Builders of machine tools, feeders and handling lines need an AC servo motor with a built-in holding brake. It drives a pulley, pinion or coupling directly. On a vertical axis it must keep the load from dropping when power fails, and it must know its position when power returns. It runs continuously in oily shop air of up to 40 °C, bolted to a steel machine.

The motor replaces others on a common flange, so the machine's interface is fixed. So are the customers' cables, whose plugs fit MIL-DTL-5015 receptacles of shell size 20: nine poles for power and brake, seventeen for feedback. Shaft and receptacles must arrive protected.

This is a middle-priced product from a maker of electric motors. The volume pays for dedicated tools, but final assembly is by hand at benches, so every connector must be joined where fingers reach.

| Item | Target or limit |
|---|---|
| Volume | 20,000 a year |
| Rating | 850 W; 1500 rpm rated, 3000 rpm top |
| Torque | 5.39 Nm continuous, 13.5 Nm peak |
| Supply | 400 V drive; 3.3 A rated, 8.25 A peak |
| Shaft load | 686 N radial at the key's middle, 196 N axial |
| Bearing life | 20,000 h at 1500 rpm |
| Brake | Holds 12 Nm unpowered; 24 V DC releases it |
| Feedback | Absolute, 8,388,608 counts a turn; counts turns on an outside battery |
| Flange | 130 mm square; pilot 110 h7, 4 mm high; four M8 bolts on 145 mm |
| Shaft end | 22 mm, 55 mm long; key 8 x 7 x 36, centred 35 mm out; M6, 20 mm deep |
| Length behind flange face | At most 210 mm |
| Height above shaft axis | At most 120 mm, as shipped |
| Mass | At most 9 kg |
| Sealing | IP67, except at the shaft, with cables fitted |
| Service | Feedback unit and brake come off without cutting a lead |

# The design

**What the shaft asks for**

I count depths rearward from the flange face. The radial load acts 35 mm in front of it. With the front bearing centred 13.5 mm deep and the rear one 125 mm deep, the overhang is 48.5 mm and the span 111.5 mm. The front bearing carries 686 x 160 / 111.5 = 984 N, the rear one 298 N. A 6205 in front, rated at about 14 kN, lasts (14,000 / 984)³ = 2,880 million turns, or 32,000 h at 1500 rpm. Thrust shortens that when it pulls outward and adds to the 90 N of the rear bearing's wave washer. The front bearing then works as if under 0.56 x 984 + 1.85 x 286 = 1,080 N, which still gives 24,000 h. Shoulders and circlips fix this bearing both ways, and a shim takes up the end play. The 6204 behind floats against a wave washer.

The shaft is C45. At the relief groove under the front bearing's rear edge, 24.4 mm across, it bends with 298 N x 106 mm = 31.6 Nm, which is 22 MPa. Even tripled for a sharp groove, that stays far below the 250 MPa or so that C45 bears in rotating bending. Strength doesn't set the diameters; the fixed shaft end and the bearings do.

**Where the brake goes**

From front to rear I place bearing, rotor, brake, bearing and encoder. The other order puts the rear bearing straight behind the winding, about 95 mm deep, and the brake behind it. The front load then rises to about 1,090 N, and with the same thrust the life falls to some 20,000 h, which leaves nothing in hand. Worse, the encoder's seat hangs 52 mm beyond the last bearing instead of 22 mm. So the brake stays between the bearings, and the rear bearing's hub reaches 6 mm into the brake's bore and centres it.

**Torque from 40 mm of iron**

The flange leaves room for a 120 mm stator. With an 82 mm bore and a 40 mm stack, peak torque asks for 13.5 / (2π x 0.041² x 0.04) = 32 kPa of shear at the bore, and rated torque for 13 kPa. That suits surface magnets and a closed housing without a fan.

I choose twelve teeth and ten poles, with one coil on each tooth. A stator ring stamped whole would have to be wound through slot mouths 2.7 mm wide, and the needle's lane would stay empty. Separate teeth are wound in the open. Each takes 74 turns of 0.75 mm wire, and the copper fills 32.7 of the coil side's 50.2 mm², or 65 %. The segments are then welded into a ring.

Four coils in series give 296 turns a phase. With an estimated 0.57 mWb that makes 0.169 Wb, so 1.5 x 5 x 0.169 x √2 = 1.8 Nm/A cold. At 3000 rpm it induces 325 V between lines, which a 400 V drive can still oppose. With warm magnets I estimate 13.7 Nm at 8.25 A, which is a thin margin. A glass band holds the magnets and leaves 0.7 mm of air. The two halves of the rotor are staggered by 3 degrees against cogging.

The stator is shrunk into the housing 0.1 mm tight, which also carries its heat out. Aluminium outgrows steel, so this grip is gone after 0.1 / (120 x 11e-6) = 76 K of warming. A 3 mm pin in a keyway therefore takes the peak torque, about 230 N at its radius.

**A housing with thick ribs**

The M8 bolts need long recesses at the corners. An M8 washer reaches in to 64.5 mm from the axis, so the recess floor lies at 64.3 mm. That leaves a wall of 4.3 mm over the stator, beside ribs 13 mm wide that carry the housing screws. Cast in one with the flange, such ribs would cool last and turn porous. The section is constant, so I extrude the housing in 6063 and accept a seam at each end. Flange, rear housing, encoder cover, top cover and the base of the power receptacle have pockets, bosses and changing walls; at 20,000 a year they are die-cast in A380 and machined only at fits, holes and contact faces. Four M5 x 100 screws clamp the stack.

**Holding without power**

Six springs of about 120 N press a steel armature on a friction disc, and the disc on a fixed plate. Two faces at 36 mm mean radius and a friction of 0.35 hold 2 x 0.35 x 720 x 0.036 = 18 Nm. They still hold 12 Nm when friction falls to 0.24. A 24 V coil in a sintered magnet body pulls the armature back by 0.2 mm.

The disc slides on a toothed hub whose roots measure 49 mm. The rear bearing is 47 mm across, so the finished rear end passes over it.

The brake's earthed plate faces the live connection board. The board ends 80.6 mm deep, and low button heads on the plate's screws begin at 85.0 mm. That leaves 4.4 mm of air where 3 mm are needed. Cap heads, 4 mm high, would leave 2.6 mm.

**Position, next to a magnet**

A code disc straight on the motor shaft saves two bearings. But its tracks bear only 20 µm of run-out, and the clearance of a standard 6204 can use all of that. So the encoder has its own preloaded 6802 pair. It sits on a 1:10 taper, and a leaf spring keeps it from turning. A track of 1024 lines, divided by 8,192, gives the 8,388,608 counts; two more tracks make it absolute within the turn.

A ring magnet and Hall switches are to count turns on the battery; the switches aren't in the model yet. The shaft carries stray flux from the open brake to them. The centre screw is therefore non-magnetic A4-80, and the magnet is 26 mm across so that it outweighs the stray field.

**Leads, seals and hands**

Three phase leads drop to a keyed plug on the connection board, and earth goes to its own screw in the housing. The base's milled rails stand on bare lands, and serrated washers earth the receptacle. The brake's leads meet in a plug under the top cover, and pass the housing through slots with slit rubber bushes. Seven leads reach the encoder.

O-rings of 2 mm cord in 1.5 mm of room seal the spigots. Gaskets 1 mm thick are squeezed to 0.8 mm, and a lip seal closes the shaft. Gaskets and lip seal are NBR, which withstands mineral oil. Pushed-on LDPE caps protect shaft end and receptacles in transit.

The stator drops into the warm housing, and the phase plug is mated through its open rear end. The rotor is drawn into the flange's bearing. The rear end follows with its brake held open, while the shaft is turned until the teeth meet. The encoder, its plug and its cover come next, then the brake's plug and the top cover. For service the order reverses: a jack screw frees the encoder, and the brake's plug slips out through its slot. A new encoder must be set to the rotor's zero again.

**Check against the brief**

- Volume: the tools suit 20,000 a year, but cycle and bench times are still to be worked out. Price: not costed; that must be done before release.
- Connectors within reach: met. The phase plug lies 7 mm inside the open rear end, and the other two are joined in the open.
- Rating, torque and current: to be tested, above all peak torque when hot. If that falls short, the stack must grow; the length has 28 mm in hand.
- Continuous duty at 40 °C: to be tested. There is no temperature sensor in the winding, so the drive must guard it by current.
- Shaft load: met, at 22 MPa, or 66 MPa with the notch, against about 250 MPa. Bearing life: 20,000 h met by calculation for fatigue, 24,000 h with the thrust pulling outward; the life of the grease at running temperature has yet to be calculated.
- Brake: 18 Nm by calculation, 12 Nm with friction down to 0.24; holding and release with a hot coil to be tested.
- Feedback: the lines suit the count, but the circuit that divides them and the Hall switches must still be drawn; to be tested. The turn counter is to be tested with the brake open in both polarities.
- Flange, shaft end and receptacles: met in nominal size; the pilot's h7 is left to the drawing.
- Length: met, 182 mm of 210. Height: met, 107 mm of 120 over the cap's pip, 103 mm without caps.
- Mass: met, 8.0 kg of 9.
- IP67: to be tested. The base's screw holes go through the housing wall and rely on thread-locker.
- Service: met; no lead is cut, but the brake's socket must be prised off its adhesive.

Two further trade-offs remain. The brake's screw holes leave only about 3 mm of the rear wall. The receptacle caps take a set on a full-size thread, so they serve for shipping only.

design.py (build123d, millimetres) builds the pieces and their assembly, and ends with product, the parts list, where each made piece names the folder of its shop programs. Its other words: bodies: what moves as one, the first standing still; joins: how the copies of a body hold; joints: a tree, each at 0 in the pose drawn; after: joints that move first; loose: taken away before the rest moves; stops: copies that meet at the end of a range; springs: their two ends; cables: drawn only; order: each copy with the way it comes from, and how far; show: about six seconds of the product at work; stands: false if it is held, hung or bolted down; mounted: what a wall, door or bench holds; in_place: wound, tied or threaded where it sits; carries: the load of its use; yearly: how many are made in a year; spec: the ratings, loads, sizes and flows of such a product; drives: what moves each axis; tools: tool points with their payload. Part 1 of 3:

FILE: design.py
"""850 W AC servo motor on a 130 mm flange, with holding brake and absolute optical encoder.

In the pieces, z runs rearward along the shaft and y points up; a depth counts from the flange face.
"""
import functools
import math

from build123d import *


# ---- flange and shaft end, as the machine meets them
FRAME, CORNER_D, FLANGE_T = 130, 165, 14
PILOT_D, PILOT_H = 110, 4
BOLT_CIRCLE, BOLT_HOLE = 145, 9  # for four M8 bolts
BOLT_CHAMFER = 0.3  # at both mouths of each bolt hole
SHAFT_D, SHAFT_OUT, END_THREAD, END_THREAD_L = 22, 55, 6, 20
KEY_W, KEY_H, KEY_SUNK, KEY_L, KEY_AT, KEYWAY_W = 8, 7, 4, 36, -35, 7.97  # DIN 6885 A, keyway P9

# ---- flange, housings and covers
STOCK, DRAFT = 0.5, 1.2
RIB_IN, RIB_OUT, RECESS_R, SWELL_R = 30, 43, 64.3, 67.5  # the recess clears an M8 washer, ISO 7089
PAD_HALF, GROOVE_R, HOUSING_END = 25, 66, 93
HOUSING_AT = 17  # the ribs are too thick to die-cast, so the housing is extruded and meets the flange in a seam
HOUSING_BORE_R, RIB_HOLE, SPARE_HOLE = 59, 6, 4.4  # as extruded
CLOCK_D, CLOCK_L, CLOCK_SUNK = 4, 14, 6  # a dowel in a spare hole clocks each end of the housing
FRONT_WALL, FRONT_HUB_R, FRONT_HUB_END, CUP_BORE_R = 4, 32, 25, 57
FACE_RIM, FACE_POCKET_R, FACE_POCKET_DEEP, FACE_POCKET_FROM = 3, 58.5, 10.5, 15
DISH_R, DISH_DEEP, SEAL_BOSS_R = 47, 2.5, 25
WEB_COUNT, WEB_T, WEB_END = 8, 3, 13.5
REGISTER_D, SPIGOT_L, SPIGOT_PLAY = 122, 8, 0.06
TIE_X, TIE_Y, TIE_THREAD = 56, 34, 11.3
REAR_L, REAR_PLATE, EAR_L, CUP_R, FLUTE_R = 42, 9, 14, 63, 5.5
REAR_WALL, REAR_HUB_AT = 38, 23
LAND_R, NECK_D, NECK_END, NECK_BORE_R, NECK_FLOOR = 46, 68, 48, 28.5, 44.5
PAD_Y = 64.5
CORD, CORD_GROOVE_W, CORD_GROOVE_DEEP = 2, 2.7, 1.5  # O-rings, stretched by 3 %
LEAD_IN_L, LEAD_IN_RISE = 2.2, 0.8  # 20 degrees, from a mouth wider than the O-ring, ISO 3601-2
REAR_LEAD_IN_L, REAR_LEAD_IN_RISE = 1.4, 0.65  # 25 degrees: the rear O-ring lies behind the holes of the base's screws
COVER_L, FOOT_R, FOOT_L, COVER_R, COVER_WALL, BOSS_ROUND = 47, 45, 15, 35.6, 3, 2.5
COVER_SCREW_R, COVER_SEAT, NOTCH_W, COVER_THREAD = 40, 12, 8.5, 9.1
LID_AT, LID_L, LID_W, LID_H, LID_WALL, LID_SEAT = 113.5, 39, 44, 9.5, 2, 6.2
LID_SLOPE = (6.5, 3.5)
LID_SCREW_X, LID_SCREW_Z, LID_THREAD = 17, 14.5, 5.8
SLOT_W, SLOT_L, SLOT_FROM_MIDDLE = 16, 7.5, 11.5  # slots under the top cover, which the brake's plug and socket pass
BUSH_H, BUSH_TIGHT, BUSH_SLIT, BRAKE_LEAD_D, BRAKE_PITCH = 4, 0.5, 1, 1.4, 2.5  # the bushes clip over the brake leads from the side
GASKET_T, GASKET_GAP = 1, 0.8  # 50 Shore
RAIL_W, FOOT_FROM, GASKET_ROOM = 2.2, 3.3, 0.4  # bare rails and feet take the screws' force past the gaskets
BOND_W, BOND_DEEP, BOND_STOCK = 3, 0.2, 0.3  # the base's milled rails stand on bare lands of the housing, which earths it

# ---- receptacles: MIL-DTL-5015 shell size 20, thread 1 1/4-18 UNEF
POWER_AT, POWER_TOP, SIGNAL_AT, SIGNAL_TOP = 72.5, 103, 161, 74
SHELL_D, SHELL_H, SHELL_SQUARE, SHELL_PLATE, SHELL_HOLES = 31.75, 21.7, 38.1, 2.5, 29.4
PIN_RING, CUP_DROP, SHELL_THREAD, WASHERS_T = 9, 6, 8.3, 1.2
BOSS_W, PLINTH_W, PLINTH_FRONT, PLINTH_STEP = 40, 46, 48.5, 7
POCKET_W, PILLAR_R, SHELL_BARREL, SHELL_WAY = 34, 3.6, 28.6, 29.4  # the shell's rear barrel and its way
WINDOW_AT, WINDOW, WINDOW_R = 72, ((28, 12), (21.6, 15)), 3  # for the leads, and longer for the plug
DOWEL_X, DOWEL_Y, DOWEL_D, DOWEL_L = 10, 20.5, 3, 3.3  # two pegs locate the base
EARTH_X, EARTH_Y, EARTH_LAND = -12, 64.7, 8

# ---- shipping caps and labels
CAP_H, CAP_WALL, CAP_D, CAP_BRIM_D, CAP_RIBS, PIP_D, PIP_H = 18, 1.1, 34.2, 36.4, 6, 9, 3
SLEEVE_AT, SLEEVE_L, SLEEVE_R, SLEEVE_WALL, COLLAR_D, COLLAR_L, RIDGE_W, RIDGE_Y = -8, 51, 15.3, 1.3, 36, 7.5, 11.8, 16.6
CAP_GRIP, SLEEVE_GRIP = 0.35, 0.2  # how far the caps' ribs reach into the nominal thread and the shaft
LABEL_T, PLATE_SIZE, PLATE_AT, DIAMOND_SIZE, DIAMOND_AT, LID_LABEL = 0.2, (56, 35), 59.3, (15, 27), 30.7, (20, 36)

# ---- motor: twelve teeth, ten poles
SHEET, STACK_AT, STACK_L, DIMPLE_D, DIMPLE_H = 0.5, 28, 40, 2, 0.25
TEETH, STATOR_R, BORE_R, SHRINK = 12, 60, 41, 0.05
TOOTH_HALF, TOOTH_FROM, YOKE_AT, TIP_HALF = 5.5, 42.6, 52.5, 9.3
TONGUE_AT, TONGUE_R, SEAM_R, PEG_AT, PEG_HOLE = 57.2, 1, 0.7, 55.5, 2
STATOR_DIMPLES = [(47.5, 0), (56, 7.5), (56, -7.5)]
STATOR_PIN_AT, STATOR_PIN_D, STATOR_PIN_L, STATOR_PIN_IN, STATOR_PIN_PLAY = 53, 3, 6, 1.5, 0.05  # the base's front wall keeps the pin in
LINER_T, LINER_R, LINER_LEG, LINER_OVER = 0.25, 0.75, 5.5, 3
FLAP_L, FLAP_ROOT, FLAP_OVER, FLAP_GAP = 11, 1.5, 8, 0.03
SADDLE_H, SADDLE_R, BOBBIN_H, BOBBIN_WALL, BOBBIN_HALF = 3.8, 1.2, 11, 1.3, 13
POST_AT, POST_HALF, POST_R, POST_H, TERMINAL_D, TERMINAL_L, TERMINAL_SUNK, BOARD_PEG_D = 54.5, 11.6, 1.7, 8.5, 1, 9, 4, 2.2
COIL_FROM, COIL_STEP, COIL_BUILD, TURNS, WIRE_D = 43.3, 2.85, (5.4, 6, 6.2), 74, 0.75
BOARD_T, RING_OUT, RING_IN, PHASE_PITCH, PHASE_PIN_Y = 1.6, 58.5, 41.5, 6.2, 45.5
POLES, CORE_R, CORE_BORE, SKEW = 10, 36, 32, 3
CORE_KEY_W, CORE_KEY_FLOOR, CORE_KEY_PLAY = 4, 14.2, 0.1
MAGNET_T, MAGNET_EDGE, MAGNET_ARC, BAND_T = 4, 1.4, 33, 0.3
BALANCE_R, BALANCE_T, BALANCE_HOLE, BALANCE_HOLE_R = 39, 2, 5, 30

# ---- bearings (bore, outside, width, outside of the inner ring), seal and circlips
FRONT_BEARING, REAR_BEARING, SMALL_BEARING = (25, 52, 15, 33.6), (20, 47, 14, 28.6), (15, 24, 5, 17.9)
FRONT_BEARING_AT, REAR_BEARING_AT, WAVE_H = 6, 118, 2.2
SEAT_TIGHT, GLUE_PLAY = 0.01, 0.02  # journals k6; the encoder's thin rings are bonded
SEAL_D, SEAL_W, SEAL_AT, SEAL_TIGHT = 40, 7, -3.5, 0.2  # DIN 3760; its sprung lip faces outward, to the machine's oil
SEAL_TRACK_D, SEAL_TRACK_END = 24.8, 3.8  # 0.2 under the journal, so that the bearing passes without scoring it
CLIP_T, CLIP_GROOVE, CLIP_SLOT = 1.2, 23.9, 1.3  # DIN 471, 25
RING_T, RING_GROOVE, RING_SLOT = 2, 55, 2.15  # DIN 472, 52
SHIM_BORE, SHIM_T = 42, RING_SLOT - RING_T  # DIN 988, picked to measure: it takes up the circlip's end play
SHOULDER_AT, SHAFT_COLLAR_D, RELIEF_W, RELIEF_DEEP, KNURL_RISE = -4.5, 36, 2, 0.3, 0.03
TAPER_AT, TAPER_END, TAPER_D, TAPER, TAPER_THREAD = 137, 153, 9.4, 0.1, 8.5

# ---- brake
BRAKE_AT, BRAKE_L, BRAKE_R, BRAKE_BORE, BRAKE_CIRCLE_R = 101, 21, 52.5, 56, 47.5
WINDING_IN, WINDING_OUT, WINDING_DEEP, LEAD_HOLE, LEAD_GROOVE_R = 34, 42.5, 16, 5, 5.5
BRAKE_GAP, ARMATURE_T, LINING_T, LINING_R, PLATE_T, PLATE_R, PLATE_BORE = 0.2, 4.8, 5, 42.5, 3.8, 43, 58
SPACER_D, SPACER_THREAD, BRAKE_THREAD, HEAD_ROOM_D, HEAD_SUNK = 8, 7.5, 7.6, 7.5, 2.5
SPRING_D, SPRING_WIRE, SPRING_FREE, SPRING_COILS, SPRING_POCKET, SPRING_ANGLE = 6.8, 1.3, 21.7, 8, 7, 15
HUB_AT, HUB_L, HUB_TEETH_L, HUB_BOSS_D, HUB_KEY_L = 88, 20, 10, 38, 18
HUB_TEETH, HUB_ROOT_R, HUB_TIP_R, TOOTH_PLAY, HUB_PLAY, HUB_LEAD_IN, DISC_LEAD_IN = 24, 24.5, 27, 0.15, 0.04, 1.8, 1

# ---- encoder, with depths from the front of its body
LEAF_T, LEAF_IN, LEAF_OUT, LEAF_OUTER_R, LEAF_INNER_R, LEAF_THREAD = 0.3, 24, 27.5, 29, 18, 6.5
BODY_R, BODY_L, BODY_STEP_R, CHAMBER_R, CHAMBER_AT, BODY_LIP_R = 25, 18.5, 21, 19, 13, 11
BOARD_SCREW_R, BOARD_THREAD, BODY_THREAD, TRACK_R, LAMP_WAY_R = 22, 5.2, 5.5, 16, 22
LENS_AT, LENS_D, LENS_SEAT, LENS_EDGE, LENS_BULGE, BEAM_D, BEAM_FROM = 12, 6, 6.05, 1.5, 0.96, 5.2, 5.5
LAMP_AT, LAMP_LEGS, LAMP_WAY_D, PAD_ROOM = 1, 4, 3, 1  # the emitter's chip lies in the focus, 8.4 before the lens
DISC_R, DISC_BORE, DISC_AT, DISC_T, DISC_PLAY, MASK_GAP, MASK_T = 18.5, 12, 15, 1, 0.1, 0.3, 0.3
TRACK_PITCH, TRACK_SLITS, SLIT, MASK_WINDOW, MASK_PITCH = 1.2, (56, 64, 63), (0.9, 0.7), (0.8, 0.5), 0.7
PRELOAD_GAP, COUNT_MAGNET_D, COUNT_MAGNET_T, BOARD_DOWEL_D, BOARD_DOWEL_L = 1.5, 26, 2, 2, 6  # the magnet reaches under the turn counter, and outweighs the brake's stray field there
ENCODER_HUB_FROM, ENCODER_HUB_TO, DRAW_ON, JACK_THREAD, BOARD_BORE, BOARD_HOLE = -1, 17, 0.1, 5, 9, 2.2
HOOD_H, HOOD_WALL, SIGNAL_SOCKET_Y = 8, 1.3, 18

# ---- plugs (width, length, height, ways, pitch)
PHASE_PLUG, BRAKE_PLUG, SIGNAL_PLUG = (20, 9, 5.6, 3, PHASE_PITCH), (8, 9, 5.6, 2, BRAKE_PITCH), (12, 5, 4.2, 7, 1.25)
PLUG_OUT, PLUG_WALL, PLUG_LEAD_IN = 5, 0.8, 0.4

PITCH = {2: 0.4, 2.5: 0.45, 3: 0.5, 4: 0.7, 5: 0.8, 6: 1}

# ---- sizes that follow
SHEETS = round(STACK_L / SHEET)
STACK_END = STACK_AT + STACK_L
RING_AT = STACK_END + BOBBIN_H
POWER_SEAT, SIGNAL_SEAT = (top - SHELL_H - GASKET_GAP for top in (POWER_TOP, SIGNAL_TOP))
COVER_AT = HOUSING_END + REAR_L
BOSS_FROM = SIGNAL_AT - COVER_AT - BOSS_W / 2
BRAKE_SEAT = BRAKE_AT + BRAKE_L - HOUSING_END
ARMATURE_AT = BRAKE_AT - BRAKE_GAP - ARMATURE_T
LINING_AT = ARMATURE_AT - LINING_T
SPACER_L, SPRING_L = BRAKE_AT - LINING_AT, WINDING_DEEP + BRAKE_GAP
LEAF_AT = HOUSING_END + NECK_END
ENCODER_AT = LEAF_AT + LEAF_T
FRONT_BEARING_END = FRONT_BEARING_AT + FRONT_BEARING[2]
SHIM_AT, RING_SLOT_AT = FRONT_BEARING_AT - SHIM_T, FRONT_BEARING_END + RING_T - RING_SLOT
COLLAR_AT = STACK_END + BALANCE_T
LID_Y, PLINTH_Y = PAD_Y + GASKET_GAP, FRAME / 2 + GASKET_GAP
PIN_SLANT = PIN_RING * math.sqrt(0.5)
EARTH_AT = POWER_AT - PIN_SLANT


def polar(radius, angle):
    return radius * math.cos(math.radians(angle)), radius * math.sin(math.radians(angle))


def circle_of(radius, count, first=0):
    return [polar(radius, first + k * 360 / count) for k in range(count)]


def corners(x, y):
    return [(x, y), (-x, y), (-x, -y), (x, -y)]


def taper(length, angle):
    return length * math.tan(math.radians(angle))


def taper_r(depth):
    """Radius of the encoder's 1:10 taper."""
    return (TAPER_D - TAPER * (depth - TAPER_AT)) / 2


BOLT_HOLES = circle_of(BOLT_CIRCLE / 2, 4, 45)
TIE_HOLES = [(TIE_X, TIE_Y), (-TIE_Y, TIE_X), (-TIE_X, -TIE_Y), (TIE_Y, -TIE_X)]
SPARE_HOLES = [(y, x) for x, y in TIE_HOLES]
RIB_HOLES, CLOCK_HOLE = TIE_HOLES + SPARE_HOLES, SPARE_HOLES[0]
SHELL_SCREWS = corners(SHELL_HOLES / 2, SHELL_HOLES / 2)
DOWELS = corners(DOWEL_X, DOWEL_Y)[:2]
LID_SCREWS = corners(LID_SCREW_X, LID_SCREW_Z)
COVER_SCREWS = circle_of(COVER_SCREW_R, 4, 45)
BRAKE_SCREWS, SPACERS = circle_of(BRAKE_CIRCLE_R, 3), circle_of(BRAKE_CIRCLE_R, 3, 60)
SPRINGS = circle_of(BRAKE_CIRCLE_R, 3, SPRING_ANGLE) + circle_of(BRAKE_CIRCLE_R, 3, -SPRING_ANGLE)
LEAD_WAY, LEAD_GROOVE = (0, (WINDING_IN + WINDING_OUT) / 2), (0, BRAKE_R)
LEAF_OUTER, LEAF_INNER = circle_of(LEAF_OUTER_R, 2), circle_of(LEAF_INNER_R, 2, 90)
BOARD_SCREWS, BOARD_DOWELS = circle_of(BOARD_SCREW_R, 3, 30), [polar(BOARD_SCREW_R, angle) for angle in (60, 210)]
TERMINALS = [(POST_AT, side * POST_HALF) for side in (-1, 1)]
CORE_DIMPLES = circle_of(BALANCE_HOLE_R, 4)
TOOTH_ANGLES = [90 + k * 360 / TEETH for k in range(TEETH)]
ON_BASE = (Align.CENTER, Align.CENTER, Align.MIN)


def on_top(height, depth):
    """A plane that faces up, over the axis; its y points forward."""
    return Plane((0, height, depth), x_dir=(1, 0, 0), z_dir=(0, 1, 0))


def outline(points, plane=Plane.XY):
    """A sketch through (x, y) or (x, y, corner radius)."""
    with BuildSketch() as sketch:
        with BuildLine():
            Polyline(*[p[:2] for p in points], close=True)
        make_face()
        for x, y, radius in (p for p in points if len(p) == 3):
            fillet(sketch.vertices().sort_by_distance((x, y, 0))[0], radius)
    return plane * sketch.sketch


def half_section(points):
    """A sketch through (radius, z), to be revolved."""
    return outline(points, Plane.XZ)


def drafted(sketch, length, angle):
    """Both ends of a prism that narrows along +z, to be lofted."""
    with BuildSketch() as end:
        add(sketch)
        offset(amount=-taper(length, angle), kind=Kind.INTERSECTION)
    return [sketch, Pos(0, 0, length) * end.sketch]


def tube(outer, inner, length):
    with BuildPart() as part:
        with BuildSketch():
            Circle(outer)
            Circle(inner, mode=Mode.SUBTRACT)
        extrude(amount=length)
    return part.part


def drill_depth(size, thread):
    return round(thread + 1.5 * PITCH[size] + 0.1, 1)


def tapped(size, thread):
    """A blind tapped hole that goes down from z = 0."""
    core, deep = (size - PITCH[size]) / 2, drill_depth(size, thread)
    with BuildPart() as hole:
        revolve(half_section([(0, 0), (size / 2, 0), (size / 2, -thread), (core, -thread), (core, -deep), (0, -deep - taper(core, 20))]), Axis.Z)
    return hole.part


def reamed(size, dowel):
    """A blind seat for so much of a dowel, which goes down from z = 0."""
    ream, drill = dowel + 0.5, dowel + 1
    with BuildPart() as hole:
        revolve(half_section([(0, 0), (size / 2, 0), (size / 2, -ream), (size / 2 - 0.1, -ream), (size / 2 - 0.1, -drill), (0, -drill)]), Axis.Z)
    return hole.part


# ================================================================ stator housing
def frame_section(grooves=True):
    """The ribbed outline that flange, stator housing and rear housing share."""
    half = FRAME / 2
    with BuildSketch() as section:
        Circle(RECESS_R)
        Rectangle(FRAME, FRAME, mode=Mode.INTERSECT)
        Rectangle(FRAME, 2 * RIB_OUT)
        Rectangle(2 * RIB_OUT, FRAME)
        if grooves:
            with BuildSketch(mode=Mode.SUBTRACT):
                Rectangle(FRAME, 2 * RIB_IN)
                Rectangle(2 * RIB_IN, half, align=(Align.CENTER, Align.MAX))  # the underside is like the sides
                Circle(SWELL_R, mode=Mode.SUBTRACT)
            with BuildSketch(mode=Mode.SUBTRACT):
                with Locations(*[(side * (PAD_HALF + RIB_IN) / 2, half) for side in (1, -1)]):
                    Rectangle(RIB_IN - PAD_HALF, half)
                Circle(GROOVE_R, mode=Mode.SUBTRACT)
        for lines, radius in (((RIB_OUT,), 3), ((RIB_IN, PAD_HALF), 1.3)):
            if found := [v for v in section.vertices() if any(abs(min(abs(v.X), abs(v.Y)) - line) < 0.01 for line in lines)]:
                fillet(found, radius)
    return section.sketch


def extruded_section():
    with BuildSketch() as section:
        add(frame_section())
        Circle(HOUSING_BORE_R, mode=Mode.SUBTRACT)
        for places, hole in ((TIE_HOLES, RIB_HOLE), (SPARE_HOLES, SPARE_HOLE)):
            with Locations(*places):
                Circle(hole / 2, mode=Mode.SUBTRACT)
    return section.sketch


def register(depth, way, lead_in, rise):
    """The bore for a spigot, from its mouth inward."""
    return [(REGISTER_D / 2 + rise, depth), (REGISTER_D / 2, depth + way * lead_in), (REGISTER_D / 2, depth + way * (SPIGOT_L + 0.5))]


STATOR_SEAT = [*register(HOUSING_END, -1, REAR_LEAD_IN_L, REAR_LEAD_IN_RISE), (STATOR_R, HOUSING_END - SPIGOT_L - 1.5), (STATOR_R, STACK_AT), (HOUSING_BORE_R - 1, STACK_AT)]
FRONT_REGISTER = [*register(HOUSING_AT, 1, LEAD_IN_L, LEAD_IN_RISE), (HOUSING_BORE_R - 1, HOUSING_AT + SPIGOT_L + 0.5)]
PAD_WALL = FRAME / 2 - HOUSING_BORE_R + 3
PLINTH_H, PLINTH_L = POWER_SEAT - PLINTH_Y, POWER_AT + BOSS_W / 2 - PLINTH_FRONT
RAILS, RAIL_L = [(side * (PLINTH_W - RAIL_W - 0.6) / 2, (PLINTH_L - BOSS_W) / 2) for side in (1, -1)], PLINTH_L - 6
BOND_L = RAIL_L - 1


def make_stator_housing():
    with BuildPart() as housing:
        with BuildSketch(Plane.XY.offset(HOUSING_AT)):
            add(extruded_section())
        extrude(amount=HOUSING_END - HOUSING_AT)
        for bore in (STATOR_SEAT, FRONT_REGISTER):
            revolve(half_section([(0, bore[0][1]), *bore, (0, bore[-1][1])]), Axis.Z, mode=Mode.SUBTRACT)
        with Locations((0, 0, STACK_AT)):
            Cylinder(STATOR_R + RELIEF_DEEP, RELIEF_W, align=ON_BASE, mode=Mode.SUBTRACT)
        with BuildSketch(on_top(FRAME / 2, WINDOW_AT)):
            for width, length in WINDOW:
                RectangleRounded(width, length, WINDOW_R, align=(Align.CENTER, Align.MAX))
        with BuildSketch(on_top(FRAME / 2, POWER_AT)):  # tapped through: M3 for the receptacle, M4 for the earth lug
            with Locations(*SHELL_SCREWS):
                Circle(1.5)
            with Locations((EARTH_X, POWER_AT - EARTH_AT)):
                Circle(2)
            with Locations((0, POWER_AT - STATOR_PIN_AT)):  # reamed for the stator's pin
                Circle(STATOR_PIN_D / 2)
        extrude(amount=-PAD_WALL, mode=Mode.SUBTRACT)
        with BuildSketch(on_top(FRAME / 2, POWER_AT)):  # bare lands for the base's rails
            with Locations(*RAILS):
                SlotCenterToCenter(BOND_L, BOND_W, rotation=90)
        extrude(amount=-BOND_DEEP, mode=Mode.SUBTRACT)
        with Locations(on_top(FRAME / 2, POWER_AT)):
            with Locations(*DOWELS):
                Hole(DOWEL_D / 2, DOWEL_L)
        with BuildSketch(on_top(EARTH_Y, EARTH_AT)):  # bare land for the earth lug
            with Locations((EARTH_X + EARTH_LAND / 2, 0)):
                SlotCenterToCenter(EARTH_LAND, 10)
        extrude(amount=1, mode=Mode.SUBTRACT)
    return housing.part


# ================================================================ base of the power receptacle; its y points forward
def plinth_outline(width, length, rear_inset=0.0):
    return Pos(0, rear_inset - BOSS_W / 2) * RectangleRounded(width, length, 3.5, align=(Align.CENTER, Align.MIN), mode=Mode.PRIVATE)


def pocket_outline(width):
    """The room under a receptacle, clear of its four screws."""
    with BuildSketch() as pocket:
        Rectangle(width, width)
        with Locations(*corners(SHELL_HOLES / 2 + 3, SHELL_HOLES / 2 + 3)):
            RectangleRounded(2 * PILLAR_R + 6, 2 * PILLAR_R + 6, PILLAR_R, mode=Mode.SUBTRACT)
        fillet([v for v in pocket.vertices() if max(abs(v.X), abs(v.Y)) > width / 2 - 0.01], 1.2)
    return pocket.sketch


def base_casting(stock=0.0):
    """Stock lies under the rails."""
    levels = ((0, PLINTH_W, PLINTH_L, 0), (PLINTH_STEP, BOSS_W + 3, PLINTH_L - 0.8, 0.2), (PLINTH_STEP + 4, BOSS_W + 1.3, BOSS_W - 0.2, 0.3), (PLINTH_H, BOSS_W - 0.4, BOSS_W - 0.7, 0.5))
    sections = [Pos(0, 0, height) * plinth_outline(*size) for height, *size in levels]
    with BuildPart() as base:
        loft(sections, ruled=True)
        with BuildSketch():  # rails
            with Locations(*RAILS):
                RectangleRounded(RAIL_W, RAIL_L, 0.8)
        extrude(amount=-GASKET_GAP - BOND_DEEP - stock, taper=5)
        with BuildPart(mode=Mode.SUBTRACT) as room:
            loft(drafted(pocket_outline(POCKET_W), PLINTH_H - 2.5, 3), ruled=True)
            fillet(room.edges().group_by(Axis.Z)[-1], 0.5)
        Cone(SHELL_WAY / 2 + 0.8, SHELL_WAY / 2, PLINTH_H, align=ON_BASE, mode=Mode.SUBTRACT)
        with Locations(*SHELL_SCREWS):
            Cone(2.35, 1.65, PLINTH_H, align=ON_BASE, mode=Mode.SUBTRACT)
        with Locations(*DOWELS):
            Cone(DOWEL_D / 2 - 0.12, DOWEL_D / 2 + 0.05, DOWEL_L, align=(Align.CENTER, Align.CENTER, Align.MAX))
    return base.part


def make_power_base():
    return base_casting()


def make_base_gasket():
    rim = plinth_outline(PLINTH_W - 0.6 - 2 * (RAIL_W + GASKET_ROOM), PLINTH_L)
    with BuildPart() as gasket:
        with BuildSketch():
            add(rim)
            add(pocket_outline(POCKET_W), mode=Mode.SUBTRACT)
            with Locations(*SHELL_SCREWS, *DOWELS):
                Circle(1.6, mode=Mode.SUBTRACT)
        extrude(amount=GASKET_T)
    return gasket.part


# ================================================================ front flange
SEAL_END = SEAL_AT + SEAL_W
FRONT_SEAT_R, SPIGOT_R = FRONT_BEARING[1] / 2, (REGISTER_D - SPIGOT_PLAY) / 2
LEDGE_R, LEDGE_END = 18, 4.8
FLANGE_END = HOUSING_AT + SPIGOT_L
FLANGE_ROOM = [(0, FRONT_HUB_END + 1), (CUP_BORE_R + 0.5, FRONT_HUB_END + 1), (CUP_BORE_R - 0.4, FRONT_WALL, 2), (FRONT_HUB_R + 0.8, FRONT_WALL, 2), (FRONT_HUB_R, FRONT_HUB_END, 1), (FRONT_SEAT_R - 0.3, FRONT_HUB_END),
               (FRONT_SEAT_R - 0.8, SHIM_AT + STOCK), (FRONT_SEAT_R - 3.4, SHIM_AT + STOCK), (FRONT_SEAT_R - 3.5, LEDGE_END + STOCK), (LEDGE_R - 0.4, LEDGE_END + STOCK),
               (LEDGE_R - 0.6, SEAL_END - STOCK), (SEAL_D / 2 - 0.75, SEAL_END - STOCK), (SEAL_D / 2 - 0.3, -PILOT_H - STOCK), (0, -PILOT_H - STOCK)]
FRONT_SEAT = [(FRONT_SEAT_R + 0.4, FRONT_HUB_END), (FRONT_SEAT_R, FRONT_HUB_END - 0.8), (FRONT_SEAT_R, SHIM_AT), (FRONT_SEAT_R - 3, SHIM_AT), (FRONT_SEAT_R - 3, LEDGE_END), (LEDGE_R, LEDGE_END), (LEDGE_R, SEAL_END - 1)]
SEAL_SEAT = [(SEAL_D / 2 + 0.3, -PILOT_H), (SEAL_D / 2, -PILOT_H + 0.8), (SEAL_D / 2, SEAL_END), (LEDGE_R - 1, SEAL_END)]
FLANGE_FACE = [(PILOT_D / 2 - 0.5, -PILOT_H), (PILOT_D / 2, -PILOT_H + 0.5), (PILOT_D / 2, 0), (CORNER_D / 2 + 1, 0)]
FRONT_SPIGOT = [(SPIGOT_R - 0.5, FLANGE_END), (SPIGOT_R, FLANGE_END - 0.5), (SPIGOT_R, HOUSING_AT), (CORNER_D / 2 - 3, HOUSING_AT)]
FRONT_GROOVE_AT = HOUSING_AT + LEAD_IN_L


def o_ring_groove(diameter, depth):
    return Pos(0, 0, depth) * tube(diameter / 2, diameter / 2 - CORD_GROOVE_DEEP, CORD_GROOVE_W)


def face_pockets():
    """The corners are cored from the face, round the bolt holes and the roots of the ribs."""
    with BuildSketch() as pockets:
        Rectangle(FRAME - 2 * FACE_RIM, FRAME - 2 * FACE_RIM)
        Circle(FACE_POCKET_R, mode=Mode.SUBTRACT)
        with PolarLocations(0, 2, 0, 180):
            Rectangle(FRAME, 2 * FACE_POCKET_FROM, mode=Mode.SUBTRACT)
            with Locations((0, TIE_Y), (0, -TIE_Y)):
                Rectangle(FRAME, 8, mode=Mode.SUBTRACT)
        with PolarLocations(BOLT_CIRCLE / 2 + 10, len(BOLT_HOLES), 45):
            SlotCenterToCenter(20, BOLT_HOLE + 5.5, mode=Mode.SUBTRACT)
        fillet([v for v in pockets.vertices() if math.hypot(v.X, v.Y) < FACE_POCKET_R + 0.01 or max(abs(v.X), abs(v.Y)) > FRAME / 2 - FACE_RIM - 0.01], 1.5)
    return pockets.sketch


@functools.cache
def flange_casting():
    with BuildPart() as casting:
        with BuildSketch(Plane.XY.offset(FLANGE_T)) as flange:
            Rectangle(FRAME, FRAME)
            Circle(CORNER_D / 2, mode=Mode.INTERSECT)
            fillet(flange.vertices(), 10)
        extrude(amount=-FLANGE_T - STOCK, taper=DRAFT)
        with BuildSketch(Plane.XY.offset(FLANGE_T)):  # the ribs begin
            add(frame_section(grooves=False))
        extrude(amount=HOUSING_AT + STOCK - FLANGE_T, taper=3)
        front, floor, end = -PILOT_H - STOCK, DISH_DEEP - PILOT_H, FLANGE_END + STOCK  # pilot, seal boss, spigot and bearing hub
        revolve(half_section([(0, front), (SEAL_BOSS_R, front), (SEAL_BOSS_R + 1, floor, 1.5), (DISH_R - 1, floor, 1.5), (DISH_R, front), (PILOT_D / 2 + 0.4, front), (PILOT_D / 2 + 0.6, -STOCK), (SPIGOT_R + 0.6, -STOCK),
                              (SPIGOT_R + 0.6, HOUSING_AT + STOCK), (SPIGOT_R + 0.3, end), (DISH_R, end), (DISH_R, FRONT_HUB_END), (0, FRONT_HUB_END)]), Axis.Z)
        revolve(half_section(FLANGE_ROOM), Axis.Z, mode=Mode.SUBTRACT)
        with BuildSketch(Plane.XY.offset(FRONT_WALL - 1)):  # webs behind the flange
            with PolarLocations((FRONT_HUB_R + CUP_BORE_R) / 2, WEB_COUNT, 180 / WEB_COUNT):
                Rectangle(CUP_BORE_R - FRONT_HUB_R + 2, WEB_T + 1)
        extrude(amount=WEB_END - FRONT_WALL + 1, taper=3)
        for pocket in face_pockets().faces():
            loft([Pos(0, 0, -STOCK) * end for end in drafted(pocket, FACE_POCKET_DEEP + STOCK, 3)], ruled=True, mode=Mode.SUBTRACT)
        with Locations(*[(x, y, -STOCK) for x, y in BOLT_HOLES]):  # cored holes
            Cone(BOLT_HOLE / 2 - 0.25, BOLT_HOLE / 2 - 0.9, FLANGE_T + STOCK, align=ON_BASE, mode=Mode.SUBTRACT)
        with Locations(*[(x, y, HOUSING_AT - 10) for x, y in RIB_HOLES]):
            Cone(1.35, 1.9, 10 + STOCK, align=ON_BASE, mode=Mode.SUBTRACT)
    return casting.part


def make_front_flange():
    with BuildPart() as flange:
        add(flange_casting())
        # turned from the rear: joint face, spigot, bearing seat and grooves
        revolve(half_section([(CUP_BORE_R, FLANGE_END + 1), (CUP_BORE_R, FLANGE_END), *FRONT_SPIGOT, (FRONT_SPIGOT[-1][0], FLANGE_END + 1)]), Axis.Z, mode=Mode.SUBTRACT)
        add(o_ring_groove(REGISTER_D, FRONT_GROOVE_AT), mode=Mode.SUBTRACT)
        revolve(half_section([(0, FRONT_HUB_END), *FRONT_SEAT, (0, SEAL_END - 1)]), Axis.Z, mode=Mode.SUBTRACT)
        with Locations((0, 0, RING_SLOT_AT)):
            Cylinder(RING_GROOVE / 2, RING_SLOT, align=ON_BASE, mode=Mode.SUBTRACT)
        # turned from the front: flange face, pilot and seal seat
        revolve(half_section([(0, -PILOT_H - 1), (0, SEAL_END), *SEAL_SEAT[::-1], *FLANGE_FACE, (CORNER_D / 2 + 1, -PILOT_H - 1)]), Axis.Z, mode=Mode.SUBTRACT)
        with Locations(*BOLT_HOLES):
            Cylinder(BOLT_HOLE / 2, FLANGE_T, align=ON_BASE, mode=Mode.SUBTRACT)
        chamfer([edge for edge in flange.edges(Select.LAST).filter_by(GeomType.CIRCLE) if math.isclose(edge.radius, BOLT_HOLE / 2)], BOLT_CHAMFER)
        with Locations(*[(x, y, HOUSING_AT) for x, y in TIE_HOLES]):
            add(tapped(5, TIE_THREAD), mode=Mode.SUBTRACT)
        with Locations((*CLOCK_HOLE, HOUSING_AT)):
            add(reamed(CLOCK_D, CLOCK_SUNK), mode=Mode.SUBTRACT)
    return flange.part


# ================================================================ rear housing
NECK_R, REAR_SEAT_R = (NECK_D - SPIGOT_PLAY) / 2, REAR_BEARING[1] / 2
WAVE_SEAT = REAR_BEARING_AT + REAR_BEARING[2] + WAVE_H - HOUSING_END
SHAFT_WAY_R, BRAKE_PILOT_R = 10.5, BRAKE_BORE / 2 - 0.05
SPIGOT = [(SPIGOT_R - 0.5, -SPIGOT_L), (SPIGOT_R, -SPIGOT_L + 0.5), (SPIGOT_R, 0), (CORNER_D / 2 - 3, 0)]
NECK = [(NECK_R - 0.3, NECK_END), (NECK_R, NECK_END - 0.3), (NECK_R, REAR_L), (LAND_R + 1, REAR_L)]
REAR_SEAT = [(REAR_SEAT_R + 0.4, REAR_HUB_AT), (REAR_SEAT_R, REAR_HUB_AT + 0.8), (REAR_SEAT_R, WAVE_SEAT), (SHAFT_WAY_R, WAVE_SEAT), (SHAFT_WAY_R, NECK_FLOOR + 0.5)]
SPIGOT_GROOVE_AT, NECK_GROOVE_AT = -REAR_LEAD_IN_L - CORD_GROOVE_W, REAR_L + LEAD_IN_L
EAR_CORES = circle_of(RECESS_R, len(TIE_HOLES), 37.2)
LEAD_SLOTS = [LID_AT - HOUSING_END + side * SLOT_FROM_MIDDLE for side in (-1, 1)]


@functools.cache
def lead_slots():
    """Under the top cover: two slots for the brake leads, and cores that thin the pad."""
    with BuildPart() as slots:
        with BuildSketch(*[on_top(PAD_Y + 2, depth) for depth in LEAD_SLOTS]):
            RectangleRounded(SLOT_W, SLOT_L + 0.4, 2)
        extrude(amount=CUP_BORE_R - 4 - PAD_Y, taper=3)
        with BuildSketch(on_top(PAD_Y + 2, LID_AT - HOUSING_END)):
            with Locations((LID_SCREW_X - 1.5, 0), (1.5 - LID_SCREW_X, 0)):
                RectangleRounded(7.6, 2 * LID_SCREW_Z - 7, 2)
        extrude(amount=-7, taper=5)
        with BuildSketch(on_top(PAD_Y + 2, LID_AT - HOUSING_END)):
            with Locations(*LID_SCREWS):
                Circle(1.3)
        extrude(amount=-7.5, taper=3.5)
    return slots.part


@functools.cache
def rear_casting():
    back, lip = REAR_L - STOCK, -SPIGOT_L - STOCK
    with BuildPart() as casting:
        with BuildSketch(Plane.XY.offset(-STOCK)):  # the ribs run on from the housing
            add(frame_section())
        extrude(amount=REAR_PLATE + STOCK, taper=1.5)
        with BuildSketch(Plane.XY.offset(-STOCK)):  # screw ears
            with PolarLocations(0, len(TIE_HOLES)):
                with Locations((TIE_X - 1.4, TIE_Y + 1.6)):
                    RectangleRounded(20, 13.4, 3)
        extrude(amount=EAR_L + STOCK, taper=1.5)
        revolve(half_section([(0, lip), (SPIGOT_R + 0.3, lip), (SPIGOT_R + 0.6, -STOCK), (CUP_R + 0.3, -STOCK), (CUP_R - 1, back, 2.5), (LAND_R + 0.5, back), (LAND_R, REAR_L + STOCK),
                              (NECK_R + 0.7, REAR_L + STOCK), (NECK_R + 0.4, NECK_END + STOCK), (0, NECK_END + STOCK)]), Axis.Z)
        with BuildSketch(Plane.XY.offset(-STOCK)):  # pad for the top cover
            with Locations((0, PAD_Y + 1.1)):
                RectangleRounded(2 * PAD_HALF - 1, 20, 2, align=(Align.CENTER, Align.MAX))
        extrude(amount=back - STOCK, taper=1)
        with Locations(*[(x, y, -STOCK) for x, y in TIE_HOLES]):  # cored screw holes
            Cone(2.55, 1.9, EAR_L + STOCK, align=ON_BASE, mode=Mode.SUBTRACT)
        with Locations(*[(x, y, -STOCK) for x, y in SPARE_HOLES if (x, y) != CLOCK_HOLE]):
            Cone(RIB_HOLE / 2, RIB_HOLE / 2 - 0.5, REAR_PLATE - 2.5, align=ON_BASE, mode=Mode.SUBTRACT)
        with Locations(*[(x, y, -STOCK) for x, y in EAR_CORES]):
            Cone(1.8, 1.3, REAR_PLATE - 1, align=ON_BASE, mode=Mode.SUBTRACT)
        with Locations((*CLOCK_HOLE, -STOCK)):
            Cone(CLOCK_D / 2 - 0.3, CLOCK_D / 2 - 0.7, CLOCK_SUNK + 1, align=ON_BASE, mode=Mode.SUBTRACT)
        with Locations(*[(x, y, EAR_L) for x, y in TIE_HOLES]):  # flutes for the driver
            Cone(FLUTE_R - 0.6, FLUTE_R + 0.4, REAR_L - EAR_L, align=ON_BASE, mode=Mode.SUBTRACT)
        revolve(half_section([(0, lip), (CUP_BORE_R + 2.2, lip), (CUP_BORE_R + 0.3, lip + 3.5), (CUP_BORE_R - 0.8, REAR_WALL, 2), (BRAKE_PILOT_R + 1, REAR_WALL, 2), (BRAKE_PILOT_R + 0.3, REAR_HUB_AT), (REAR_SEAT_R - 0.3, REAR_HUB_AT),
                              (REAR_SEAT_R - 0.8, WAVE_SEAT - STOCK), (SHAFT_WAY_R - 0.3, WAVE_SEAT - STOCK), (SHAFT_WAY_R - 0.6, NECK_FLOOR), (0, NECK_FLOOR)]), Axis.Z, mode=Mode.SUBTRACT)
        with BuildSketch(Plane.XY.offset(REAR_WALL + 1)):  # bosses for brake and cover screws, tied to wall and hub
            with PolarLocations(BRAKE_CIRCLE_R + 4, len(BRAKE_SCREWS)):
                SlotCenterToCenter(8, 9)
            with PolarLocations(COVER_SCREW_R - 5, len(COVER_SCREWS), 45):
                SlotCenterToCenter(10, 8.6)
        extrude(amount=BRAKE_SEAT - STOCK - REAR_WALL - 1, taper=2.5)
        recess = NECK_END + STOCK - NECK_FLOOR
        with Locations((0, 0, NECK_FLOOR)):  # room for the encoder's leaf spring, with two bosses
            Cone(NECK_BORE_R - taper(recess, 5), NECK_BORE_R, recess, align=ON_BASE, mode=Mode.SUBTRACT)
            with Locations(*LEAF_OUTER):
                Cone(3.5 + taper(recess, 5), 3.5, recess, align=ON_BASE)
        add(lead_slots(), mode=Mode.SUBTRACT)
    return casting.part


def make_rear_housing():
    with BuildPart() as rear:
        add(rear_casting())
        revolve(half_section([(0, -SPIGOT_L - 1), (0, -SPIGOT_L), *SPIGOT, (SPIGOT[-1][0], -SPIGOT_L - 1)]), Axis.Z, mode=Mode.SUBTRACT)
        revolve(half_section([(0, REAR_HUB_AT), *REAR_SEAT, (0, NECK_FLOOR + 0.5)]), Axis.Z, mode=Mode.SUBTRACT)
        revolve(half_section([(0, NECK_END + 1), (0, NECK_END), *NECK, (NECK[-1][0], NECK_END + 1)]), Axis.Z, mode=Mode.SUBTRACT)
        add([o_ring_groove(REGISTER_D, SPIGOT_GROOVE_AT), o_ring_groove(NECK_D, NECK_GROOVE_AT)], mode=Mode.SUBTRACT)
        with BuildSketch(Plane.XY.offset(BRAKE_SEAT)):  # seat and pilot of the brake
            Circle(BRAKE_R + 1.5)
            Circle(BRAKE_PILOT_R, mode=Mode.SUBTRACT)
        extrude(amount=REAR_HUB_AT - BRAKE_SEAT, mode=Mode.SUBTRACT)
        with Locations(*[Location((x, y, BRAKE_SEAT), (180, 0, 0)) for x, y in BRAKE_SCREWS]):
            add(tapped(4, BRAKE_THREAD), mode=Mode.SUBTRACT)
        with Locations(*[(x, y, REAR_L) for x, y in COVER_SCREWS]):
            add(tapped(4, COVER_THREAD), mode=Mode.SUBTRACT)
        with Locations(*[(x, y, NECK_END) for x, y in LEAF_OUTER]):
            add(tapped(3, LEAF_THREAD), mode=Mode.SUBTRACT)
        with Locations(*TIE_HOLES):
            Cylinder(2.75, EAR_L, align=ON_BASE, mode=Mode.SUBTRACT)
        with Locations(Location((*CLOCK_HOLE, 0), (180, 0, 0))):
            add(reamed(CLOCK_D, CLOCK_SUNK), mode=Mode.SUBTRACT)
        with Locations(on_top(PAD_Y, LID_AT - HOUSING_END)):
            Box(2 * PAD_HALF + 2, REAR_L + 2, 2, align=ON_BASE, mode=Mode.SUBTRACT)
            with Locations(*LID_SCREWS):
                add(tapped(3, LID_THREAD), mode=Mode.SUBTRACT)
    return rear.part


# ================================================================ encoder cover and top cover
COVER_SOCKET = [(NECK_D / 2 + LEAD_IN_RISE, 0), (NECK_D / 2, LEAD_IN_L), (NECK_D / 2, NECK_END - REAR_L + 1), (COVER_R - 4, NECK_END - REAR_L + 1)]


@functools.cache
def signal_pocket():
    """The way from the encoder receptacle into the cover."""
    with BuildPart() as pocket:
        with BuildSketch(on_top(SIGNAL_SEAT + 2, SIGNAL_AT - COVER_AT)):
            add(pocket_outline(POCKET_W - 2))
        extrude(amount=BODY_R - SIGNAL_SEAT, taper=1.2)
    return pocket.part


def signal_boss():
    """Under the encoder receptacle; its rear corners are rounded."""
    with BuildPart() as boss:
        with BuildSketch(Plane.XY.offset(BOSS_FROM)):
            with Locations((0, SIGNAL_SEAT + 1.1)):
                Rectangle(BOSS_W + 1.6, SIGNAL_SEAT - BODY_R + 4, align=(Align.CENTER, Align.MAX))
        extrude(amount=COVER_L - 0.4 - BOSS_FROM, taper=1)
        fillet(boss.edges().group_by(Axis.Z)[-1].filter_by(Axis.Y), BOSS_ROUND)
    return boss.part


@functools.cache
def cover_casting():
    inside, top = COVER_R - COVER_WALL, COVER_L - COVER_WALL
    with BuildPart() as casting:
        revolve(half_section([(0, -STOCK), (FOOT_R - 0.2, -STOCK), (FOOT_R, BOSS_FROM), (FOOT_R - 0.3, FOOT_L, 1.5), (COVER_R, FOOT_L, 1), (COVER_R - 0.6, COVER_L, 2.5), (0, COVER_L)]), Axis.Z)
        add(signal_boss())
        revolve(half_section([(0, -STOCK), (NECK_D / 2 - 0.3, -STOCK), (NECK_D / 2 - 0.7, COVER_SOCKET[-1][1] - STOCK), (inside + 0.3, COVER_SOCKET[-1][1] - STOCK), (inside - 0.6, top, 2), (0, top)]), Axis.Z, mode=Mode.SUBTRACT)
        with BuildSketch(Plane.XY.offset(-STOCK)):  # the foot is cored between its screws
            for k in range(4):
                SlotArc(Edge.make_circle((FOOT_R + NECK_D / 2) / 2, start_angle=90 * k - 29, end_angle=90 * k + 29), 5)
        extrude(amount=9, taper=4, mode=Mode.SUBTRACT)
        with Locations(*[(x, y, -STOCK) for x, y in COVER_SCREWS]):  # cored screw holes
            Cone(2.05, 1.45, COVER_SEAT + STOCK, align=ON_BASE, mode=Mode.SUBTRACT)
        with BuildSketch(Plane.XY.offset(FOOT_L + 1)):  # notches for the screw heads
            with PolarLocations(COVER_SCREW_R + 5, len(COVER_SCREWS), 45):
                SlotCenterToCenter(10, NOTCH_W)
        extrude(amount=COVER_SEAT - FOOT_L - 1, taper=5, mode=Mode.SUBTRACT)
        add(signal_pocket(), mode=Mode.SUBTRACT)
    return casting.part


def make_encoder_cover():
    with BuildPart() as cover:
        add(cover_casting())
        revolve(half_section([(0, -1), (FOOT_R + 1, -1), (FOOT_R + 1, 0), *COVER_SOCKET, (0, COVER_SOCKET[-1][1])]), Axis.Z, mode=Mode.SUBTRACT)
        with Locations(*COVER_SCREWS):
            Cylinder(2.25, COVER_SEAT, align=ON_BASE, mode=Mode.SUBTRACT)
        with Locations(on_top(SIGNAL_SEAT, SIGNAL_AT - COVER_AT)):
            Box(BOSS_W + 4, BOSS_W + 4, 2, align=ON_BASE, mode=Mode.SUBTRACT)
            with Locations(*SHELL_SCREWS):
                add(tapped(3, SHELL_THREAD), mode=Mode.SUBTRACT)
    return cover.part


def lid_opening():
    """The room in the top cover, clear of its corner bosses."""
    with BuildSketch() as opening:
        Rectangle(LID_W - 2 * LID_WALL - 2.4, LID_L - 2 * LID_WALL - 2.4)
        with Locations(*corners(LID_SCREW_X + 2, LID_SCREW_Z + 2)):
            RectangleRounded(14.5, 14.5, 5, mode=Mode.SUBTRACT)
        fillet([v for v in opening.vertices() if abs(v.X) > LID_SCREW_X or abs(v.Y) > LID_SCREW_Z], 1.5)
    return opening.sketch


def lid_slope(inset=0.0):
    """From the side: what falls away at the rear end of the top cover."""
    (run, fall), rear = LID_SLOPE, -LID_L / 2
    return outline([(rear, LID_H - fall - inset), (rear + 2 * run, LID_H + fall - inset), (rear, LID_H + fall)], Plane.YZ)


@functools.cache
def lid_room():
    with BuildPart() as room:
        loft(drafted(lid_opening(), LID_H - LID_WALL, 5), ruled=True)
        extrude(lid_slope(1.1 * LID_WALL), LID_W, both=True, mode=Mode.SUBTRACT)
    return room.part

def beyond_screws(distance):
    """The four corners of the top cover, from a distance outside each screw."""
    with BuildSketch() as ends:
        for (x, y), angle in zip(LID_SCREWS, range(45, 360, 90)):
            with Locations(Location((x, y), angle) * Pos(distance, 0)):
                Rectangle(LID_H, 2 * LID_H, align=(Align.MIN, Align.CENTER))
    return ends.sketch


def make_top_cover():
    ends = beyond_screws(FOOT_FROM)
    with BuildPart() as lid:
        with BuildSketch():
            RectangleRounded(LID_W, LID_L, 3.5)
        extrude(amount=LID_H, taper=5)
        fillet(lid.edges().group_by(Axis.Z)[-1], 1.2)
        extrude(lid_slope(), LID_W, both=True, mode=Mode.SUBTRACT)
        with BuildSketch(Plane.XY.offset(LID_H + 0.5)):  # the screw heads lie in open corners
            with Locations(*corners(LID_SCREW_X + 2, LID_SCREW_Z + 2)):
                RectangleRounded(11.6, 11.6, 3.8)
        extrude(amount=LID_SEAT - LID_H - 0.5, taper=5, mode=Mode.SUBTRACT)
        add(lid_room(), mode=Mode.SUBTRACT)
        with BuildSketch():  # feet
            RectangleRounded(LID_W - 0.6, LID_L - 0.6, 3.2)
            add(ends, mode=Mode.INTERSECT)
        extrude(amount=-GASKET_GAP)
        with Locations(*LID_SCREWS):
            Cone(2.1, 1.7, LID_SEAT, align=ON_BASE, mode=Mode.SUBTRACT)
    return lid.part


def make_lead_bush():
    with BuildPart() as bush:
        with BuildSketch():
            RectangleRounded(SLOT_W - 0.2 + BUSH_TIGHT, SLOT_L + 0.2 + BUSH_TIGHT, 2.15)
        extrude(amount=BUSH_H, taper=3)
        with GridLocations(BRAKE_PITCH, 0, 2, 1):
            Cone(BRAKE_LEAD_D / 2 - 0.05, BRAKE_LEAD_D / 2 + 0.1, BUSH_H, align=ON_BASE, mode=Mode.SUBTRACT)
            Box(BUSH_SLIT, SLOT_L, BUSH_H, align=(Align.CENTER, Align.MIN, Align.MIN), mode=Mode.SUBTRACT)
    return bush.part


GASKET_OPENING = (2 * LID_SCREW_X - 10, LID_L - 8)


def make_cover_gasket():
    ends = beyond_screws(FOOT_FROM - GASKET_ROOM)
    with BuildPart() as gasket:
        with BuildSketch():
            Rectangle(LID_W, LID_L)
            add(ends, mode=Mode.SUBTRACT)
            RectangleRounded(*GASKET_OPENING, 2, mode=Mode.SUBTRACT)
            with Locations(*LID_SCREWS):
                Circle(1.6, mode=Mode.SUBTRACT)
        extrude(amount=GASKET_T)
    return gasket.part


# ================================================================ caps and labels
def make_receptacle_cap():
    bore, roof = SHELL_D / 2, CAP_H - CAP_WALL
    with BuildPart() as cap:
        revolve(half_section([(bore + 0.38, 0), (CAP_D / 2, 0), (CAP_D / 2 + 0.2, roof - 0.3, 0.3), (CAP_BRIM_D / 2, roof - 0.3), (CAP_BRIM_D / 2 - 0.05, CAP_H, 0.4),
                              (PIP_D / 2, CAP_H, 0.8), (1.5, CAP_H + PIP_H, 1.2), (0, CAP_H + PIP_H), (0, roof + PIP_H), (0.8, roof + PIP_H), (PIP_D / 2 - 0.8, roof), (bore + 0.18, roof, 0.3)]), Axis.Z)
        for k in range(CAP_RIBS):  # ribs grip the thread
            loft([Rot(0, 0, k * 360 / CAP_RIBS) * outline([(bore + gap, -half), (bore + 0.7, -half), (bore + 0.7, half), (bore + gap, half)], Plane.XY.offset(z)) for z, half, gap in ((2, 0.4, 0.17), (roof + 0.3, 0.6, -CAP_GRIP))], ruled=True)
    return cap.part


def sleeve_section(tip, inset=0.0):
    """Across the shaft cap at its mouth (0) or tip (1): a round with a ridge over the key."""
    with BuildSketch() as section:
        Circle(SLEEVE_R - 1.2 * tip - inset)
        RectangleRounded(RIDGE_W - tip - 2 * inset, RIDGE_Y - 0.6 * tip - inset, 1.8 - inset, align=(Align.CENTER, Align.MIN))
    return section.sketch


def make_shaft_cap():
    deep = SLEEVE_L - SLEEVE_WALL
    with BuildPart() as cap:
        loft([sleeve_section(0), Pos(0, 0, SLEEVE_L) * sleeve_section(1)], ruled=True)
        fillet(cap.edges().group_by(Axis.Z)[-1], 0.8)
        with BuildSketch():
            Circle(COLLAR_D / 2)
        extrude(amount=COLLAR_L, taper=1)
        loft([sleeve_section(0, SLEEVE_WALL), Pos(0, 0, deep) * sleeve_section(1, SLEEVE_WALL)], ruled=True, mode=Mode.SUBTRACT)
        for angle in range(150, 391, 60):  # five ribs grip the shaft
            loft([Rot(0, 0, angle) * outline([(SHAFT_D / 2 - 0.5, -half), (far, -half), (far, half), (SHAFT_D / 2 - 0.5, half)], Plane.XY.offset(z)) for z, half, far in ((3, 0.4, SLEEVE_R - 0.7), (deep + 0.3, 0.85, SLEEVE_R - 1.9))], ruled=True)
        revolve(half_section([(0, 3), (SLEEVE_R - SLEEVE_WALL - 0.8, 3), (SHAFT_D / 2 + 0.19, 8), (SHAFT_D / 2 - SLEEVE_GRIP, deep), (0, deep)]), Axis.Z, mode=Mode.SUBTRACT)
    return cap.part


def rounded_box(length, width, radius):
    return [(x, y, radius) for x, y in corners(length / 2, width / 2)]


LABELS = {"rating plate": rounded_box(*PLATE_SIZE, 2), "cover label": rounded_box(*LID_LABEL, 1),
          "diamond label": [(DIAMOND_SIZE[0] / 2, 0, 1), (0, DIAMOND_SIZE[1] / 2, 0.6), (-DIAMOND_SIZE[0] / 2, 0, 1), (0, -DIAMOND_SIZE[1] / 2, 0.6)]}


def film(points):
    with BuildPart() as label:
        extrude(outline(points), LABEL_T, dir=(0, 0, 1))
    return label.part


def make_rating_plate():
    return film(LABELS["rating plate"])


def make_cover_label():
    return film(LABELS["cover label"])


def make_diamond_label():
    return film(LABELS["diamond label"])


# ================================================================ stator, with the tooth along x
HALF_TOOTH = 180 / TEETH


def interlocked(sheet, dimples):
    """A lamination with half-sheared dimples, by which the die locks it to the next."""
    with BuildPart() as lamination:
        extrude(sheet, SHEET, dir=(0, 0, 1))
        for height, mode in ((SHEET, Mode.ADD), (0, Mode.SUBTRACT)):
            with Locations(*[(x, y, height) for x, y in dimples]):
                Cylinder(DIMPLE_D / 2, DIMPLE_H, align=ON_BASE, mode=mode)
    return lamination.part


def stator_sheet():
    side = [(BORE_R - 2, TIP_HALF), (BORE_R, TIP_HALF), (TOOTH_FROM, TOOTH_HALF, 0.5), (YOKE_AT, TOOTH_HALF, LINER_R), (YOKE_AT, taper(YOKE_AT, HALF_TOOTH)), polar(STATOR_R + 5, HALF_TOOTH)]
    with BuildSketch() as sheet:
        add(outline([(x, -y, *radius) for x, y, *radius in side] + side[::-1]))
        Circle(STATOR_R + SHRINK, mode=Mode.INTERSECT)
        Circle(BORE_R, mode=Mode.SUBTRACT)
        with Locations(polar(TONGUE_AT, HALF_TOOTH)):
            Circle(TONGUE_R)
        with Locations(polar(TONGUE_AT, -HALF_TOOTH)):
            Circle(TONGUE_R + 0.03, mode=Mode.SUBTRACT)
        with Locations(polar(STATOR_R, HALF_TOOTH), polar(STATOR_R, -HALF_TOOTH)):  # room for the seams that close the ring
            Circle(SEAM_R, mode=Mode.SUBTRACT)
        with Locations((STATOR_R, 0)):  # keyway for the housing's pin
            RectangleRounded(2 * STATOR_PIN_IN + 0.6, STATOR_PIN_D + STATOR_PIN_PLAY, 0.3, mode=Mode.SUBTRACT)
        with Locations((PEG_AT, 0)):
            Circle(PEG_HOLE / 2, mode=Mode.SUBTRACT)
    return sheet.sketch


def make_stator_lamination():
    return interlocked(stator_sheet(), STATOR_DIMPLES)


LINER_FROM = TOOTH_FROM + 0.1
LINER_W, LINER_BACK = YOKE_AT - LINER_FROM, taper(YOKE_AT, HALF_TOOTH) - TOOTH_HALF - FLAP_GAP


def on_flap(along, inward):
    """A point of the liner's flap, from the corner where it leaves the yoke."""
    (ax, ay), (ix, iy) = polar(along, 180 + HALF_TOOTH), polar(inward, 270 + HALF_TOOTH)
    return LINER_W + ax + ix, LINER_BACK + ay + iy


def make_slot_liner():
    """Folded film round one side of a coil. It laps the insulators at both ends; its longer flap parts the coil from its neighbour."""
    t, inner = LINER_T, LINER_R - LINER_T
    fold = on_flap(taper(t, 45 + HALF_TOOTH / 2), t)
    with BuildPart() as liner:
        extrude(outline([(0, LINER_LEG), (0, 0, LINER_R), (LINER_W, 0, LINER_R), (LINER_W, LINER_BACK, LINER_R), on_flap(FLAP_ROOT, 0),
                         on_flap(FLAP_ROOT, t), (*fold, inner), (LINER_W - t, t, inner), (t, t, inner), (t, LINER_LEG)]), STACK_L / 2 + LINER_OVER, both=True)
        extrude(outline([on_flap(FLAP_ROOT, 0), on_flap(FLAP_L, 0), on_flap(FLAP_L, t), on_flap(FLAP_ROOT, t)]), STACK_L / 2 + FLAP_OVER, both=True)
    return liner.part


def saddle_room():
    with BuildPart() as room:
        with BuildSketch():
            with Locations((LINER_FROM + LINER_W / 2, 0)):
                RectangleRounded(LINER_W - 1, 2 * (TOOTH_HALF - BOBBIN_WALL), 1)
        extrude(amount=SADDLE_H - BOBBIN_WALL, taper=3)
        fillet(room.edges().group_by(Axis.Z)[-1], 0.4)
    return room.part


def make_tooth_insulator():
    """Flush with the slot's faces, so that the liners lie on across the end of the stack."""
    with BuildPart() as insulator:
        with BuildSketch():  # inner and outer coil walls
            with Locations((LINER_FROM - BOBBIN_WALL / 2, 0)):
                RectangleRounded(BOBBIN_WALL, 2 * TIP_HALF + 2, 0.5)
            with Locations((YOKE_AT + BOBBIN_WALL / 2, 0)):
                RectangleRounded(BOBBIN_WALL, 2 * BOBBIN_HALF, 0.5)
        extrude(amount=BOBBIN_H, taper=0.8)
        saddle = [(TOOTH_HALF, 0), (TOOTH_HALF - 0.05, SADDLE_H, SADDLE_R), (0.05 - TOOTH_HALF, SADDLE_H, SADDLE_R), (-TOOTH_HALF, 0)]
        extrude(outline(saddle, Plane.YZ.offset(LINER_FROM - BOBBIN_WALL / 2)), LINER_W + BOBBIN_WALL, dir=(1, 0, 0))
        add(saddle_room(), mode=Mode.SUBTRACT)
        with BuildSketch():  # foot with the peg that locates it
            with Locations((PEG_AT - 0.4, 0)):
                RectangleRounded(4.4, 8, 1)
        extrude(amount=1.2)
        with BuildSketch():
            with Locations((PEG_AT, 0)):
                Circle(PEG_HOLE / 2 - 0.05)
        extrude(amount=-2.5, taper=3)
    return insulator.part


def make_terminal_insulator():
    """The rear insulator: two posts that are moulded round the terminal pins, and a column whose peg locates the connection board."""
    with BuildPart() as insulator:
        add(make_tooth_insulator())
        with Locations(*[(x, y, POST_H) for x, y in TERMINALS]):  # the wall drops to let the wire's ends out
            Box(4 * POST_R, 2 * POST_R + 1, BOBBIN_H, align=ON_BASE, mode=Mode.SUBTRACT)
        with Locations(*TERMINALS):
            Cone(POST_R, POST_R - 0.15, POST_H, align=ON_BASE)
        with Locations(*[(x, y, POST_H - TERMINAL_SUNK) for x, y in TERMINALS]):
            Cylinder(TERMINAL_D / 2, TERMINAL_SUNK, align=ON_BASE, mode=Mode.SUBTRACT)
        with Locations((POST_AT, 0)):
            Cone(POST_R + 0.1, POST_R - 0.1, BOBBIN_H, align=ON_BASE)
        with Locations((POST_AT, 0, BOBBIN_H)):
            Cone(BOARD_PEG_D / 2, BOARD_PEG_D / 2 - 0.3, BOARD_T, align=ON_BASE)
    return insulator.part
